We need a 25 kV, 200 A loadbreak elbow: the plug that ends an underground cable and joins it to the bushing on a pad-mounted transformer or switch. Utility crews push it on and pull it off with a hot stick while current flows. They want an outside that is safely earthed, and a way to check for voltage without unplugging. The cabinets stand outdoors and sometimes flood. Plan on 50,000 a year at a works cost under $25, including whatever gets fitted on site.

It mates with the IEEE 386 25 kV, 200 A loadbreak bushing. Our working sizes for the elbow's side are a socket 46 mm wide at the mouth, 32 at the floor and 96 deep, behind a cuff recess 65 across and 14 deep. The latch ring has a 27.5 mm bore, is 5.5 wide and is centred 6 mm from the floor. The 12.7 mm probe has 83 mm of metal past the floor, then a 50 mm arc-quenching tip. Check all that against the standard's drawing before cutting tools. The cable has a 70 mm² copper conductor, insulation of 24.9 to 29.0 mm and a 14 AWG drain wire. It runs at 15.2 kV to earth and must withstand 40 kV AC, 125 kV impulse, and faults of 10 kA for 0.17 s and 3.5 kA for 3 s. Push-on and pull-off must stay within 222 to 890 N, and the stick's pulling point must hold 2.2 kN. The probe joint takes 11 to 13.5 N·m. The test point needs 1 pF to the conductor, under a cover that comes off at 36 to 218 N.

The cabinet door is 235 mm from the bushing's shoulder, and neighbouring bushings leave 80 mm of width. Keep it under 1.4 kg, since it hangs on a long stick. We're an ordinary cable-accessory firm with metalworking, plating, plastics and rubber shops, and foundries, extruders and hardware suppliers within reach.

The designer's answer:

**Turning the corner in front of the door**

I count sizes from the point where the probe's axis crosses the cable's. The bushing's shoulder then lies 124 mm in front of the cable axis, which leaves 111 mm behind it before the door. A straight body would need the same socket and, behind it, the 195 mm I need for crimp, field control and cable grip. That is 319 mm against 235, before the cable has begun to bend. So the cable turns down at once.

The pulling point and the test point both want the back. The pull goes on the probe's axis: 890 N applied 65 mm lower, where the test point now sits, would cock the elbow on its bushing with 58 N·m. Turning the test point sideways fails on width, since its cover reaches 85.5 mm from the cable axis, and with the cuff's 35.5 mm radius on the other side that makes 121 mm. It therefore faces the door, 65 mm below the eye.

**Making the outside dead**

The body has three layers. A conductive insert touches the copper and takes its voltage, so air round the crimp and thread sees no field. Insulation surrounds it, and an earthed conductive shield surrounds that.

A cast epoxy body is stiff and cannot close on cables from 24.9 to 29.0 mm. Rubber can: a 23 mm bore stretches 8 to 26%. I choose EPDM over silicone because it costs less and resists tearing better. A 3 mm aluminium shell was the other candidate for the shield. Over some 460 cm² it weighs 0.37 kg against 0.16 in rubber, and the difference uses up the whole margin under 1.4 kg.

The thinnest insulation round the insert is 8.0 mm, at the test terminal. The highest plain cylindrical field is on the insert's leg, radius 16.5 inside a shield bore of about 24.9: 15.2/(16.5 × ln(24.9/16.5)) = 2.2 kV/mm. An air film a few tenths of a millimetre thick there would see about 2.8 times that, 6 kV/mm, and would discharge. Separate layers pushed together with grease would risk such films, so I inject the insulation between the finished insert and shield and cure it there.

The cable's own screen ends inside the elbow, and its field needs spreading. A conductive funnel does this, widening from 24 to 51 mm over 76 mm. Moulded in one with the shield, its core would be trapped between the 23 mm cable bore and the closed top of the arm. The cable entrance is therefore a separate moulding with a 15 mm spigot, joined by conductive cement so that it carries the shield's earth to two tabs with 5 mm holes for the drain wire.

At the front, the shield stops 19 mm behind the mouth. An arc at the mouth could reach earth over that short surface, so a 1 mm insulating sleeve covers the shield's edge and lengthens the path to 55.5 mm. It has one section throughout, so it is cut from extruded tube and needs no mould.

**Pulling on rubber**

The stick hooks an eye whose steel must pass 2.2 kN into the shield. A cast stainless tee would do it in one piece. Two identical stamped angles, back to back and welded along their edges, do it from strip, and the cost aim decides for them. Their feet lie in a solid back 10.5 mm thick. The faces that resist the pull total about 1,400 mm², so the rubber bears 2,200/1,400 = 1.6 MPa. Holes in the feet let the rubber flow through.

**Copper all the way**

My rule is no less copper than the cable's 70 mm². At 3.5 kA for 3 s that section heats by about (3,500/70)² × 3 × 0.0055 = 41 K.

A lug pressed from tube would offer two 2.5 mm walls of soft copper to the probe's thread. I turn it from 17.46 mm bar instead and mill flats 11.5 mm apart. Each flat is 13.1 mm wide, so the whole 12.7 mm shoulder seats, and 9 mm of 3/8-16 thread engages. Beside the thread 75 mm² remains. The barrel is annealed for crimping.

The probe rod is hard-drawn half-inch bar, 127 mm² or 1.6 A/mm² in full section. At 13.5 N·m the thread pulls about 13.5/(0.2 × 0.0095) = 7.1 kN, which is 160 MPa in the 44 mm² undercut, before twist. The shoulder presses on 55 mm² beside the stud and shares the current.

**A tip that feeds the arc gas**

The tip is acetal with a melamine filler, which gives off gas that cools the arc. An acetal spigot alone would be weak: I allow 100 N sideways at the tip for a clumsy entry, and over 50 mm that puts 200 MPa into a 6.35 mm spigot, about three times what acetal bears. A pultruded glass-epoxy core, good for about 700 MPa in bending, takes it. The acetal is moulded over the core, and the core is glued and cross-pinned in the rod. The spring pin is bought.

**Reading voltage through rubber**

A metal terminal in the insulation couples to the insert. Taken as flat plates, its 25 mm foot at 8 mm gives 1.5 pF; the insert's curve lowers that to an estimated 1.2 pF. A 20 mm foot starts at 0.97 pF and leaves nothing for the curve. The terminal is cold headed from aluminium wire. A conductive rubber cap snaps over a rib, grips the shield's collar and presses on the terminal, so the terminal is earthed when no one is measuring.

**Building it round its own insulation**

At 50,000 a year, moulds for the rubber pieces are worth their cost. The order is:

1. Weld the eye steel and mould the shield round it. Mould insert, entrance and cap, and cut the sleeve.
2. Fold the insert and feed it round the shield's bend, then cement in the entrance and sleeve.
3. Set these with the terminal in the last mould. Inject the insulation through the shield's port while air leaves by a vent at the funnel's narrow end. Cure and test for discharge.
4. Mould the tip on its core, then glue and pin it into the rod. Grease the cap and fit it.
5. On site, prepare the cable, crimp the lug, push the housing over it, screw in the probe and earth a tab.

**Against the brief**

- Door: met, 209.5 mm of 235. Width: met, 71 mm of 80.
- Mass: about 1.2 kg by volume, under 1.4; the first ones must be weighed.
- Cable range: the bore suits it by size, with 8 to 26% of stretch; fitting and sealing at both ends of the range are to be tested. Drain wire: met, 1.6 mm thick in 5 mm holes.
- Bushing interface: drawn to the working sizes. Socket, cuff, latch ring and probe must be held against the standard's drawing before tools are cut.
- 200 A, carried and switched, and fault currents: to be tested. The copper rule holds, apart from the stud, which relies on its shoulder.
- 40 kV and 125 kV: to be tested.
- Push-on and pull-off: estimated at 300 to 570 N and 250 to 790 N, greased; to be tested.
- Eye at 2.2 kN: to be tested. I estimate 240 MPa in the steel's bend, over the 205 of annealed 304, and count on its cold work. The window's 4.9 mm outer rim has none: its bending must be worked out before release, and the rim widened or harder strip ordered if it falls short.
- Probe joint at 11 to 13.5 N·m: to be tested.
- Test point: 1.2 pF estimated, to be measured. Cap: about 70 N estimated, to be tested. Dry, it may not snap home, so it needs its grease.
- Earthed outside: drawn only on the conductive skin, once a tab is connected, and not yet shown there. The resistance from skin to tab, across the cement, must be worked out and measured, and the path tested with an earth fault. The front 55.5 mm and the plugs in the injection port and the vent, 11 and 7 mm across, are insulating rubber, and their safety to touch is to be tested. Flooding: the seals on bushing, cable and cap are greased interference; to be tested.
- Cost: not costed; the sum against $25, site parts included, is owed before release. EPDM, stamped eye steel, cut sleeve and headed terminal serve it.

Three weak spots remain. The 0.8 mm rubber edge in the eye's window will wear under the hook, though the steel's anchorage doesn't depend on it; the buyer must say whether bare steel may show there. Unplugged, live metal stands only 13 mm behind the socket's shoulder, so the elbow must be parked on an insulated bushing; whether every cabinet has one is also a question for the buyer. And annealing the lug's barrel adds a heat treatment to its route.

design.py (build123d, millimetres) builds the pieces and their assembly, and ends with product, the parts list, where each made piece names the folder of its shop programs. Its other words: bodies: what moves as one, the first standing still; joins: how the copies of a body hold; joints: a tree, each at 0 in the pose drawn; holds_by: the pair that keeps a setting, or hand, or load; flexible: thin and springy; stops: copies that meet at the end of a range; order: each copy with the way it comes from, and how far; show: about six seconds of the product at work; stands: false if it is held, hung or bolted down; mounted: what a wall, door or bench holds; comes_out: pulls right out; in_place: wound, tied or threaded where it sits; carries: the load of its use; yearly: how many are made in a year; spec: the ratings, loads, sizes and flows of such a product; tools: tool points with their payload.

FILE: design.py
"""25 kV, 200 A loadbreak elbow. The probe's axis is X, the cable's is Z; the housing's origin is where they cross."""
from functools import cache

from build123d import *


# Shield
WALL = 3
DRAFT = 0.01  # slope of the mandrels
ARM_R, BACK_R, LEG_R = 34.5, 30.5, 29.5
SHIELD_X, CROWN_X, WAIST_X, BACK_X = -119, -32, 22, 37
LEG_BORE_R, DOME_X, DOME_R = 25.5, 26.5, 20  # behind the dome the shield is solid and holds the eye's feet
SWELL_H, SWELL_L = 0.5, 5
CROTCH_R, BLEND_R, EDGE_R = 7, 4, 1.5
RIDGE_R, RIDGE_H, RIDGE_Z = 31, 3, -105
PORT = Location((15.5, 0, 40.5), (0, 20, 0))  # mouth of the injection port
PORT_R, PORT_L, FLANGE_R, FLANGE_H = 10, 22, 12.5, 2.5
PORT_BORE_X, PORT_BORE_R = 13.5, 5  # upright, so that its pin draws
SPRUE_X, SPRUE_Z, SPRUE_D = 10.5, 43.5, 3  # the insulation fills the port flush, and its sprue is cut off here

# Pulling eye
EYE_X, EYE_H, EYE_T, EYE_CHAMFER = 70.5, 40, 10, 8
WINDOW_X, WINDOW_R = 53, 11
WINDOW_ROOT, WINDOW_CORNER = 45, 3.2
EYE = Location((WINDOW_X, 0, 0))
CORE_X, CORE_T, CORE_BEND, COVER = 28.5, 2.66, 2.7, 0.8  # two angles of 12 gauge, back to back
CORE_FOOT, CORE_CORNER = 24, 3
KEY_Y, KEY_D, KEY_PITCH = 14.5, 6, 16  # the rubber flows through the feet
STEADY_X, STEADY_D, STEADY_HOLE, STEADY_PITCH = 41.5, 5, 3.2, 28  # stepped pins hold the core in the mould

# Cable entrance
TIP_Z, TIP_R, NECK_Z, CONE_R = -195, 16.5, -172, 26
SPIGOT_R, SPIGOT_L = 27, 15  # butts on a shoulder in the shield, flush with its bore
CABLE_R = 11.5  # cable insulation of 24.9 to 29.0 stretches it 8 to 26%
FLARE_R, FLARE_L = 14.75, 6  # wider than the largest cable's insulation
CONE_LAND = 0.5  # where the stress cone meets the cable
TAB_X, TAB_Z, TAB_R, TAB_T, TAB_ROOT, TAB_HOLE = 27.5, -146, 6.5, 8, 25, 5
VENT_Z, VENT_R = -165, 3
VENT_THROAT = 1  # the stress cone ends at the vent, so that no air is shut in

# Cuff and socket, for the IEEE 386 loadbreak interface of 25 kV, 200 A; its sizes are estimates
MOUTH_X, CUFF_R, CUFF_BORE_R, CUFF_DEPTH = -138, 35.5, 32.5, 14
SLEEVE_X, SLEEVE_L = -127.5, 45
SLEEVE = Location((SLEEVE_X, 0, 0), (0, 90, 0))
SOCKET_R = 23
FLOOR_R, SOCKET_DEPTH = 16, 96
LOCK_R, LOCK_W, LOCK_FROM_FLOOR = 13.75, 5.5, 6  # a full half round, square to the wall at its root
SHOULDER_X = MOUTH_X + CUFF_DEPTH
FLOOR_X = SHOULDER_X + SOCKET_DEPTH

# Insert
INSERT_X, INSERT_Z, INSERT_ARM_R, INSERT_LEG_R, INSERT_BACK = -57, -92, 21.5, 16.5, 18
GRIP, PLAY = 0.5, 0.5  # a side, where rubber grips or clears

# Test point; heights count from the collar's face
TEST_X, TEST_Z, COLLAR_R = 40, -65, 18
TEST = Location((TEST_X, 0, TEST_Z), (0, 90, 0))
BOSS_R, BOSS_H, BOSS_ROOT = 15, 7, 21
KNOB_R, RIB, RIB_Z = 12, 1, 3.5
SKIRT, SKIRT_GRIP = 5, 1  # the cap's lap over the collar
CAP_BORE_R, CAP_FLOOR_R = 11.6, 7  # the knob stretches the cap less than the collar does
TERMINAL_R, TERMINAL_TOP = 5.6, 10
FOOT_Z, FOOT_R, FOOT_H = -15.5, 12.5, 3.5  # 1.2 pF to the insert and 7 pF to the shield; IEEE 386 asks for 1 pF
TERMINAL = [(0, FOOT_Z), (FOOT_R, FOOT_Z, EDGE_R), (FOOT_R, FOOT_Z + FOOT_H, EDGE_R), (TERMINAL_R, FOOT_Z + FOOT_H, 0.8),
            (TERMINAL_R, TERMINAL_TOP, 0.5), (0, TERMINAL_TOP)]
CAP_R, CAP_RIM_H, CAP_TOP_R, CAP_H = 23, 8, 19.5, 14
RING_AT, RING_R, RING_HOLE_R, RING_T = 29.5, 16, 8, 12

# All-copper lug for a 70 mm2 conductor
LUG_D, LUG_TOP, FLAT_Z = 17.462, 10, -10  # 11/16 inch bar
FLATS = 11.5  # either flat seats the probe's whole shoulder
BARREL_Z, BARREL_D, BARREL_BORE, BARREL_DEPTH = -74, 16.5, 11.5, 46  # annealed, with the diameters of DIN 46235, before crimping
CRIMP_Z, CRIMP_TAPER = BARREL_Z + BARREL_DEPTH, 1

# Probe, shipped loose and drawn as fitted on site; lengths count from its shoulder
PROBE = Location((-FLATS / 2, 0, 0), (0, -90, 0))
PROBE_R = 6.35  # IEEE 386 half-inch probe
THREAD_D, PITCH = 9.525, 25.4 / 16  # 3/8-16 UNC
THREAD_ALLOWANCE = 0.07  # the stud is cut so much under, within class 2A, to leave room for the tin
POINT, BREAK = 2, 0.5
RELIEF_D, RELIEF_L, RELIEF_R = 7.5, 2.5, 1  # the thread's undercut
STUD_L = FLATS + POINT
ROD_L, WRENCH_AT, WRENCH_D = 105, 78, 3.2
STEM_D, STEM_BORE, STEM_DEPTH = 6.35, 6.5, 20
FOLLOWER_L, NOSE_L, NOSE_R = 50, 7, 4  # stands 23 out of the cuff and leads into the bushing
STEM_HOLE_D, PIN_FROM_END = 2.5, 7  # clears the pin at its free size, so that the fibres aren't wedged
PIN_D, PIN_L, PIN_WALL, PIN_SLOT = 2, 12, 0.4, 0.3  # ISO 8752
STEM_TOP = FOLLOWER_L - WALL
STEM_HOLES = (PIN_FROM_END - STEM_DEPTH, STEM_TOP - PIN_FROM_END)
ROD_HOLES = ((WRENCH_AT, WRENCH_D), (ROD_L + STEM_HOLES[0], PIN_D))
DRILL_POINT = 0.18  # of the diameter, at 140 degrees


def half_section(corners):
    """A face on the XZ plane through corners (x, z) or (x, z, fillet)."""
    with BuildSketch(Plane.XZ) as half:
        with BuildLine():
            Polyline([c[:2] for c in corners], close=True)
        make_face()
        for x, z, radius in (c for c in corners if len(c) == 3):
            fillet(half.vertices().sort_by_distance((x, z, 0))[0], radius)
    return half.sketch


def turned(axis, *corners):
    with BuildPart() as body:
        revolve(half_section(corners).faces(), axis)
    return body.part


def blended(first, second, radius):
    """Two bodies with a fillet where they meet."""
    with BuildPart() as both:
        add(first)
        add(second)
        fillet(both.edges(Select.NEW), radius)
    return both.part


def arm_mandrel():
    bore = ARM_R - WALL
    return turned(Axis.X, (SHIELD_X, 0), (SHIELD_X, bore), (CROWN_X, bore - DRAFT * (CROWN_X - SHIELD_X)),
                  (DOME_X, BACK_R - WALL - 0.5, DOME_R), (DOME_X, 0))


def leg_mandrel():
    seat = RIDGE_Z + SPIGOT_L
    return turned(Axis.Z, (0, RIDGE_Z), (SPIGOT_R, RIDGE_Z), (SPIGOT_R, seat), (LEG_BORE_R, seat),
                  (LEG_BORE_R + DRAFT * seat, 0), (0, 0))


def port_pin():
    with BuildPart() as pin:
        with BuildSketch(Plane.XY.offset(DOME_R)), Locations((PORT_BORE_X, 0)):
            Circle(PORT_BORE_R)
        extrude(amount=BACK_R, taper=-1)
        split(bisect_by=Plane(PORT), keep=Keep.BOTTOM)
    return pin.part


def collar_pin():
    return TEST * turned(Axis.Z, (0, 0), (BOSS_R, 0), (BOSS_R - DRAFT * BOSS_ROOT, -BOSS_ROOT), (0, -BOSS_ROOT))


def shield_bores():
    return blended(arm_mandrel(), leg_mandrel(), BLEND_R)


@cache
def shield_room():
    with BuildPart() as room:
        add(shield_bores())
        add([port_pin(), collar_pin()])
    return room.part


def eye_outline(inset):
    """A plate with cut corners and a D-shaped window for the hot stick."""
    with BuildSketch() as eye:
        with Locations((CORE_X, 0)):
            Rectangle(EYE_X - inset - CORE_X, EYE_H - 2 * inset, align=(Align.MIN, Align.CENTER))
        chamfer(eye.vertices().group_by(Axis.X)[-1], EYE_CHAMFER)
        with BuildSketch(mode=Mode.SUBTRACT) as window:
            SlotCenterPoint((WINDOW_ROOT, 0), (WINDOW_X, 0), 2 * (WINDOW_R + inset))
            split(bisect_by=Plane.YZ.offset(WINDOW_ROOT - inset))
            fillet(window.vertices().group_by(Axis.X)[0], WINDOW_CORNER + inset)
    return eye.sketch


@cache
def shield_skin():
    seat, beyond = SLEEVE_X + SLEEVE_L, BACK_X + 2 * BLEND_R
    arm = turned(Axis.X, (SHIELD_X, 0), (SHIELD_X, ARM_R), (seat, ARM_R), (seat, ARM_R + SWELL_H),
                 (seat + SWELL_L, ARM_R + SWELL_H, BLEND_R), (seat + SWELL_L + WALL, ARM_R, BLEND_R),
                 (CROWN_X, ARM_R, 400), (WAIST_X, BACK_R, 60), (beyond, BACK_R), (beyond, 0))
    leg = turned(Axis.Z, (0, 0), (LEG_R, 0), (LEG_R, RIDGE_Z + RIDGE_H), (RIDGE_R, RIDGE_Z + RIDGE_H, 1),
                 (RIDGE_R, RIDGE_Z, 1), (0, RIDGE_Z))
    port = turned(Axis.Z, (0, 0), (FLANGE_R, 0, 1), (FLANGE_R, -FLANGE_H, 1), (PORT_R, -FLANGE_H),
                  (PORT_R, -PORT_L), (0, -PORT_L))
    collar = turned(Axis.Z, (0, 0), (COLLAR_R, 0, 1), (COLLAR_R, -BOSS_ROOT), (0, -BOSS_ROOT))
    with BuildPart() as eye:
        with BuildSketch(Plane.XZ):
            add(eye_outline(0))
        extrude(amount=EYE_T / 2, both=True)
        fillet(eye.edges().filter_by(Plane.XZ), 1)
    with BuildPart() as skin:
        add(blended(blended(arm, PORT * port, EDGE_R), leg, CROTCH_R))
        split(bisect_by=Plane.YZ.offset(BACK_X), keep=Keep.BOTTOM)
        fillet(skin.faces().sort_by(Axis.X)[-1].edges(), WALL)
    return blended(blended(skin.part, eye.part, EDGE_R), TEST * collar, EDGE_R)


def steady_pins(d):
    with BuildPart() as pins, Locations(Plane.XZ), Locations((STEADY_X, 0)), GridLocations(0, STEADY_PITCH, 1, 2):
        Cylinder(d / 2, 2 * EYE_T)
    return pins.part


def make_eye_core():
    """An angle: one leg is half of the eye, the other a foot in the shield's back."""
    with BuildPart() as core:
        with BuildSketch() as angle:
            Polygon((CORE_X, 0), (EYE_X, 0), (EYE_X, CORE_T), (CORE_X + CORE_T, CORE_T),
                    (CORE_X + CORE_T, CORE_FOOT), (CORE_X, CORE_FOOT), align=None)
            fillet(angle.vertices().sort_by_distance((CORE_X, 0, 0))[0], CORE_BEND + CORE_T)
            fillet(angle.vertices().sort_by_distance((CORE_X + CORE_T, CORE_T, 0))[0], CORE_BEND)
        extrude(amount=EYE_H, both=True)
        with BuildSketch(Plane.XZ):
            add(eye_outline(COVER))
        extrude(amount=-CORE_FOOT, mode=Mode.INTERSECT)
        chamfer(core.edges().filter_by(Axis.X).group_by(Axis.Y)[-1], EYE_CHAMFER)
        for along, toward in ((Axis.X, Axis.Y), (Axis.Y, Axis.X)):
            fillet(core.edges().filter_by(along).group_by(toward)[-1], CORE_CORNER)
        with Locations(Plane.YZ.offset(CORE_X)), Locations((KEY_Y, 0)), GridLocations(0, KEY_PITCH, 1, 2):
            Hole(KEY_D / 2)
        add(steady_pins(STEADY_HOLE), mode=Mode.SUBTRACT)
    return core.part


def eye_steel():
    return make_eye_core() + Rot(X=180) * make_eye_core()


def make_shield():
    """Its origin is the middle of the eye, as it shrinks toward the steel."""
    with BuildPart() as shield, Locations(EYE.inverse()):
        add(shield_skin())
        add([shield_room(), eye_steel(), steady_pins(STEADY_D)], mode=Mode.SUBTRACT)
    return shield.part


def socket_mandrel():
    """Cuff, taper, locking ring, the probe's throat, and room for its point behind the lug."""
    point_r, point_x = THREAD_D / 2 + PLAY, LUG_D / 2 + POINT
    with BuildPart() as mandrel:
        add(turned(Axis.X, (MOUTH_X, 0), (MOUTH_X, CUFF_BORE_R + BREAK), (MOUTH_X + 1, CUFF_BORE_R),
                   (SHOULDER_X, CUFF_BORE_R, 2), (SHOULDER_X, SOCKET_R, 2), (FLOOR_X, FLOOR_R, 1),
                   (FLOOR_X, PROBE_R + 2 * PLAY, 1), (0, PROBE_R + PLAY), (0, point_r), (point_x, point_r, 1), (point_x, 0)))
        with Locations(Plane.YZ.offset(FLOOR_X - LOCK_FROM_FLOOR)):
            Torus(LOCK_R + LOCK_W / 2, LOCK_W / 2, mode=Mode.SUBTRACT)
    return mandrel.part


def cable_mandrel():
    """Cable bore, room for the crimp, and the pocket that grips the lug's head."""
    pocket = LUG_D / 2 - GRIP
    return turned(Axis.Z, (0, TIP_Z), (FLARE_R, TIP_Z), (CABLE_R, TIP_Z + FLARE_L, BLEND_R), (CABLE_R, BARREL_Z),
                  (LUG_D / 2 + 2 * PLAY, CRIMP_Z), (pocket, CRIMP_Z + WALL), (pocket, LUG_TOP), (0, LUG_TOP))


@cache
def insert_skin():
    arm = turned(Axis.X, (INSERT_X, 0), (INSERT_X, INSERT_ARM_R, 2.5), (FLOOR_X, INSERT_ARM_R),
                 (INSERT_BACK, INSERT_BACK, 16), (INSERT_BACK, 0))
    leg = turned(Axis.Z, (0, 0), (INSERT_LEG_R, 0), (INSERT_LEG_R, INSERT_Z, BLEND_R), (0, INSERT_Z))
    return blended(arm, leg, BLEND_R)


def make_insert():
    with BuildPart() as insert:
        add(insert_skin())
        add([socket_mandrel(), cable_mandrel()], mode=Mode.SUBTRACT)
    return insert.part


@cache
def entrance_skin():
    with BuildPart() as tabs:
        with BuildSketch(Plane.XZ) as ears:
            with Locations((0, TAB_Z)):
                Polygon((TIP_R, -TAB_ROOT / 2), (TAB_X + 2 * TAB_R, 0), (TIP_R, TAB_ROOT / 2), align=None)
            fillet(ears.vertices().sort_by(Axis.X)[-1], TAB_R - 1)
            with Locations((TAB_X, TAB_Z)):
                Circle(TAB_HOLE / 2, mode=Mode.SUBTRACT)
        extrude(amount=TAB_T / 2, both=True)
        fillet(tabs.edges().filter_by(Plane.XZ), 1)
        mirror(about=Plane.YZ)
    top = RIDGE_Z + SPIGOT_L
    cone = turned(Axis.Z, (0, top), (SPIGOT_R, top), (SPIGOT_R, RIDGE_Z), (CONE_R, RIDGE_Z),
                  (TIP_R, NECK_Z, 40), (TIP_R, TIP_Z, 1), (0, TIP_Z))
    return blended(cone, tabs.part, 0.8)


@cache
def stress_cone():
    """The entrance's funnel, which carries on the cable's screen and spreads its field."""
    top, end = RIDGE_Z + SPIGOT_L, VENT_Z - VENT_THROAT
    return turned(Axis.Z, (0, top), (LEG_BORE_R, top), (CABLE_R + CONE_LAND, end), (0, end))


def vent_pin():
    """The air leaves here as the insulation goes in."""
    tip, root = -CABLE_R - CONE_LAND / 2, -2 * CABLE_R
    return Pos(Z=VENT_Z) * turned(Axis.X, (tip, 0), (tip, 0.8 * VENT_THROAT), (root, 2 * VENT_R), (root, 0))


def make_cable_entrance():
    with BuildPart() as entrance:
        add(entrance_skin())
        add([stress_cone(), cable_mandrel(), vent_pin()], mode=Mode.SUBTRACT)
    return entrance.part


def make_arc_sleeve():
    with BuildPart() as sleeve:
        with BuildSketch():
            Circle(CUFF_R)
            Circle(ARM_R, mode=Mode.SUBTRACT)
        extrude(amount=SLEEVE_L)
    return sleeve.part


def make_test_terminal():
    return turned(Axis.Z, *TERMINAL)


def test_knob(r):
    """The cap's groove snaps over its rib."""
    return turned(Axis.Z, (0, 0), (r + 1, 0), (r, 1), (r, RIB_Z - BREAK), (r + RIB, RIB_Z, BREAK), (r + RIB, RIB_Z + BREAK),
                  (r, RIB_Z + BREAK + RIB), (r - 1, BOSS_H, 1), (0, BOSS_H))


def cuff():
    return turned(Axis.X, (MOUTH_X, 0), (MOUTH_X, CUFF_R, 1), (SLEEVE_X, CUFF_R), (SLEEVE_X, ARM_R), (SHIELD_X, ARM_R), (SHIELD_X, 0))


def make_insulation():
    with BuildPart() as insulation:
        add([cuff(), shield_room(), TEST * test_knob(KNOB_R)])
        split(bisect_by=Plane.XY.offset(RIDGE_Z + SPIGOT_L))
        add([stress_cone(), vent_pin() & entrance_skin()])
        with BuildSketch(Plane.XY.offset(SPRUE_Z)), Locations((SPRUE_X, 0)):
            Circle(SPRUE_D / 2)
        extrude(amount=-WALL)
        add([insert_skin(), TEST * make_test_terminal()], mode=Mode.SUBTRACT)
        add([socket_mandrel(), cable_mandrel()], mode=Mode.SUBTRACT)
    return insulation.part


def cap_core():
    """The floor presses on the terminal and the skirt grips the shield's collar, which earths both."""
    floor, skirt_r = TERMINAL_TOP - GRIP, COLLAR_R - SKIRT_GRIP
    with BuildPart() as core:
        add(turned(Axis.Z, (0, -SKIRT), (COLLAR_R + PLAY, -SKIRT), (skirt_r, EDGE_R - SKIRT), (skirt_r, 0), (0, 0)))
        add(test_knob(CAP_BORE_R))
        add(turned(Axis.Z, (0, BOSS_H), (CAP_FLOOR_R + 1, BOSS_H), (CAP_FLOOR_R, floor), (0, floor)))
    return core.part


def make_test_cap():
    with BuildPart() as cap:
        with BuildSketch(Plane.XZ):
            SlotCenterPoint((0, CAP_H), (0, RING_AT), 2 * RING_R)
            with Locations((0, RING_AT)):
                Circle(RING_HOLE_R, mode=Mode.SUBTRACT)
        extrude(amount=RING_T / 2, both=True)
        fillet(cap.edges().filter_by(Plane.XZ), 2)
        split(bisect_by=Plane.XY.offset(CAP_RIM_H))
        add(turned(Axis.Z, (0, -SKIRT), (CAP_R, -SKIRT, 1), (CAP_R, CAP_RIM_H, 2), (CAP_TOP_R, CAP_H, EDGE_R), (0, CAP_H)))
        add(cap_core(), mode=Mode.SUBTRACT)
    return cap.part


def drilled(d, mouth, floor):
    """A blind hole along Z."""
    point = DRILL_POINT * (d if floor > mouth else -d)
    return turned(Axis.Z, (0, mouth), (d / 2, mouth), (d / 2, floor), (0, floor + point))


def make_lug():
    with BuildPart() as lug:
        add(turned(Axis.Z, (0, BARREL_Z), (BARREL_D / 2, BARREL_Z), (BARREL_D / 2, CRIMP_Z), (LUG_D / 2, CRIMP_Z + CRIMP_TAPER),
                   (LUG_D / 2, LUG_TOP), (0, LUG_TOP)))
        add(drilled(BARREL_BORE, BARREL_Z, CRIMP_Z), mode=Mode.SUBTRACT)
        chamfer(lug.edges().group_by(Axis.Z)[0], BREAK)
        chamfer(lug.edges().group_by(Axis.Z)[-1], EDGE_R)
        with BuildSketch(Plane.XY.offset(FLAT_Z)), GridLocations(FLATS + LUG_D, 0, 2, 1):
            Rectangle(LUG_D, LUG_D)
        extrude(amount=LUG_TOP - FLAT_Z, mode=Mode.SUBTRACT)
        with Locations(PROBE):
            Hole(THREAD_D / 2)
    return lug.part


def make_probe_rod():
    thread_r = THREAD_D / 2
    with BuildPart() as rod:
        add(turned(Axis.Z, (0, -STUD_L), (thread_r - POINT, -STUD_L), (thread_r, POINT - STUD_L), (thread_r, -RELIEF_L),
                   (RELIEF_D / 2, -RELIEF_L, RELIEF_R), (RELIEF_D / 2, 0, RELIEF_R),
                   (PROBE_R, 0), (PROBE_R, ROD_L - BREAK), (PROBE_R - BREAK, ROD_L), (0, ROD_L)))
        add(drilled(STEM_BORE, ROD_L, ROD_L - STEM_DEPTH - PLAY), mode=Mode.SUBTRACT)
        for height, d in ROD_HOLES:
            with Locations(Plane.YZ), Locations((0, height)):
                Hole(d / 2)
    return rod.part


def make_follower_core():
    with BuildPart() as stem:
        with BuildSketch(Plane.XY.offset(-STEM_DEPTH)):
            Circle(STEM_D / 2)
        extrude(amount=STEM_DEPTH + STEM_TOP)
        with Locations(Plane.YZ), Locations([(0, z) for z in STEM_HOLES]):  # one takes the pin, one keys the follower
            Hole(STEM_HOLE_D / 2)
    return stem.part


def make_arc_follower():
    with BuildPart() as follower:
        add(turned(Axis.Z, (0, 0), (PROBE_R, 0), (PROBE_R, FOLLOWER_L - NOSE_L, BLEND_R),
                   (NOSE_R, FOLLOWER_L, EDGE_R), (0, FOLLOWER_L)))
        add(make_follower_core(), mode=Mode.SUBTRACT)
    return follower.part


def make_spring_pin():
    with BuildPart() as pin:
        Cylinder(PIN_D / 2, PIN_L)
        chamfer(pin.edges().filter_by(GeomType.CIRCLE), PIN_WALL, PIN_WALL / 2)
        Hole(PIN_D / 2 - PIN_WALL)
        Box(PIN_D, PIN_SLOT, PIN_L, align=(Align.MIN, Align.CENTER, Align.CENTER), mode=Mode.SUBTRACT)
    return pin.part


if __name__ == "__main__":
    housing = Location((0, 0, -TIP_Z))
    rod_end = housing * PROBE * Location((0, 0, ROD_L))
    assembly = Compound(children=[
        housing * EYE * make_shield(),  # Shield-1
        housing * make_eye_core(),  # Eye core-1
        housing * Location((0, 0, 0), (180, 0, 0)) * make_eye_core(),  # Eye core-2
        housing * make_insert(),  # Insert-1
        housing * make_cable_entrance(),  # Cable entrance-1
        housing * make_insulation(),  # Insulation-1
        housing * SLEEVE * make_arc_sleeve(),  # Arc sleeve-1
        housing * TEST * make_test_terminal(),  # Test terminal-1
        housing * TEST * make_test_cap(),  # Test cap-1
        housing * make_lug(),  # Lug-1
        housing * PROBE * make_probe_rod(),  # Probe rod-1
        rod_end * make_follower_core(),  # Follower core-1
        rod_end * make_arc_follower(),  # Arc follower-1
        rod_end * Location((0, 0, STEM_HOLES[0]), (0, 90, 0)) * make_spring_pin(),  # Spring pin-1
    ])

product = {
    "name": "25 kV 200 A loadbreak elbow",
    "yearly": 50000,
    "pieces": {
        # Shield, insert, entrance and cap are a conductive EPDM, insulation and sleeve an insulating one
        "Shield": {"folder": "shield", "material": "rubber EPDM", "finish": "black rubber"},
        "Eye core": {"folder": "eye_core", "material": "stainless steel 304", "finish": "stainless steel"},
        "Insert": {"folder": "insert", "material": "rubber EPDM", "finish": "black rubber"},
        "Cable entrance": {"folder": "cable_entrance", "material": "rubber EPDM", "finish": "black rubber"},
        "Insulation": {"folder": "insulation", "material": "rubber EPDM", "finish": "#9094b0 plastic"},
        "Arc sleeve": {"folder": "arc_sleeve", "material": "rubber EPDM", "finish": "#088cba plastic"},
        "Test terminal": {"folder": "test_terminal", "material": "aluminium 1350", "finish": "aluminium"},
        "Test cap": {"folder": "test_cap", "material": "rubber EPDM", "finish": "black rubber"},
        "Lug": {"folder": "lug", "material": "copper ETP", "finish": "tin",
                "threads": [{"male": False, "d": THREAD_D, "pitch": PITCH, "from": [-FLATS / 2, 0, 0], "to": [FLATS / 2, 0, 0]}]},
        "Probe rod": {"folder": "probe_rod", "material": "copper ETP", "finish": "tin",
                      "threads": [{"male": True, "d": THREAD_D, "pitch": PITCH, "from": [0, 0, POINT - STUD_L], "to": [0, 0, -RELIEF_L]}]},
        "Follower core": {"folder": "follower_core", "material": "pultruded GRP", "finish": "#c8c89a plastic"},
        "Arc follower": {"folder": "arc_follower", "material": "acetal (POM)", "finish": "white plastic"},  # melamine-filled grade
        "Spring pin": {"bought": "slotted spring pin ISO 8752 2 x 12, heavy duty, 2.82 kN", "material": "spring steel",
                       "finish": "oiled spring steel", "grams": 0.17, "flexible": True},
    },
    "bodies": {"housing": [], "cap": ["Test cap-1"], "probe": ["Probe rod-1", "Follower core-1", "Arc follower-1", "Spring pin-1"]},
    "joins": [
        ["Eye core-1", "Eye core-2", "weld"],  # TIG without filler, along the flush upper and lower edges
        *[["Shield-1", copy, "overmould"] for copy in ("Eye core-1", "Eye core-2")],
        *[["Insulation-1", copy, "overmould"] for copy in ("Shield-1", "Insert-1", "Cable entrance-1", "Arc sleeve-1", "Test terminal-1")],
        ["Arc sleeve-1", "Shield-1", "glue"],  # buffed, and coated with raw EPDM cement that cures with the insulation
        ["Cable entrance-1", "Shield-1", "glue"],  # likewise, with a conductive cement: it carries the shield's earth to the tabs
        ["Lug-1", "Insert-1", "press"],  # a greased rubber grip, pushed in by hand, that keeps the insert at line voltage
        ["Arc follower-1", "Follower core-1", "overmould"],
        ["Spring pin-1", "Probe rod-1", "press"],
        ["Follower core-1", "Probe rod-1", "glue"],  # epoxy, which also beds the pin; the follower butts on the rod's end
    ],
    "joints": [
        {"name": "cap", "type": "turn-slide", "on": "housing", "moves": "cap", "at": [TEST_X, 0, TEST_Z - TIP_Z], "axis": [1, 0, 0],
         "range": [0, 40], "comes_out": True, "holds_by": ["Test cap-1", "Insulation-1"]},  # groove on rib
        {"name": "probe", "type": "screw", "on": "housing", "moves": "probe", "at": [0, 0, -TIP_Z], "axis": [-1, 0, 0],
         "pitch": PITCH, "range": [0, 10 * 360], "comes_out": True, "holds_by": ["Probe rod-1", "Lug-1"]},  # tightened to 11 to 13.5 N m
    ],
    "stops": [{"joint": "cap.slide", "at": 0, "between": ["Test cap-1", "Shield-1"]},
              {"joint": "probe", "at": 0, "between": ["Probe rod-1", "Lug-1"]}],
    "order": [
        {"put": ["Eye core-1"]},
        {"put": ["Eye core-2"], "from": [0, -1, 0], "travel": 10},
        {"put": ["Shield-1"], "from": [-1, 0, 0], "travel": 40},
        {"put": ["Insert-1"], "from": [-1, 0, 0], "travel": 150},
        {"put": ["Cable entrance-1"], "from": [0, 0, -1], "travel": 25},
        {"put": ["Arc sleeve-1"], "from": [-1, 0, 0], "travel": 50},
        {"put": ["Test terminal-1"], "from": [1, 0, 0], "travel": 25},  # the mould holds it until the cure
        {"put": ["Insulation-1"], "in_place": "poured"},
        {"put": ["Test cap-1"], "from": [1, 0, 0], "travel": 20},
        {"put": ["Lug-1"], "from": [0, 0, -1], "travel": 220},  # on site it is first crimped to the cable
        {"group": "tip", "steps": [{"put": ["Follower core-1"]}, {"put": ["Arc follower-1"], "from": [-1, 0, 0], "travel": 55}]},
        {"group": "probe", "steps": [{"put": ["Probe rod-1"]}, {"put": ["@tip"], "from": [-1, 0, 0], "travel": 25},
                                     {"put": ["Spring pin-1"], "from": [0, 0, 1], "travel": 15}]},
        {"put": ["@probe"], "from": [-1, 0, 0], "travel": 170},
    ],
    "show": [{"move": {"cap.slide": 35}, "seconds": 1.2}, {"move": {"probe": 10 * 360}, "seconds": 1.8},
             {"move": {"probe": 0}, "seconds": 1.8}, {"move": {"cap.slide": 0}, "seconds": 1.2}],
    "stands": False,
    "mounted": ["Insulation-1"],  # it hangs on the bushing
    "carries": [{"on": ["Eye core-1", "Eye core-2"], "newtons": 890, "way": [1, 0, 0]}],  # the hardest pull-off
    "spec": {
        # 25 kV class, 15.2 kV to earth and 26.3 kV between phases; loss and IP hold only with bushing and cable fitted
        "volts": 25000, "amps": 200, "hz": 60, "ka": 10, "bil_kv": 125, "watts_lost": 3, "ip": 68,
        "size": [246, 71, 240], "grams": 1200,
        "mates": [["Insulation-1", "IEEE 386 loadbreak interface, 25 kV 200 A", [SHOULDER_X, 0, -TIP_Z], [-1, 0, 0]],
                  ["Probe rod-1", "IEEE 386 loadbreak probe 12.7"],
                  ["Cable entrance-1", "cable insulation 24.9 to 29.0"],
                  ["Lug-1", "conductor 70 mm2"]],
        "swap": {"pull": [1, 0, 0], "grip": "Shield-1", "release": "locking ring", "live": True, "tools": True},  # by hot stick
        "loads": [{"on": "Eye core-1", "newtons": 2200, "way": [1, 0, 0], "at": [WINDOW_X + WINDOW_R + COVER, 0, -TIP_Z]},
                  {"joint": "probe", "newton_metres": 13.5}],
    },
}
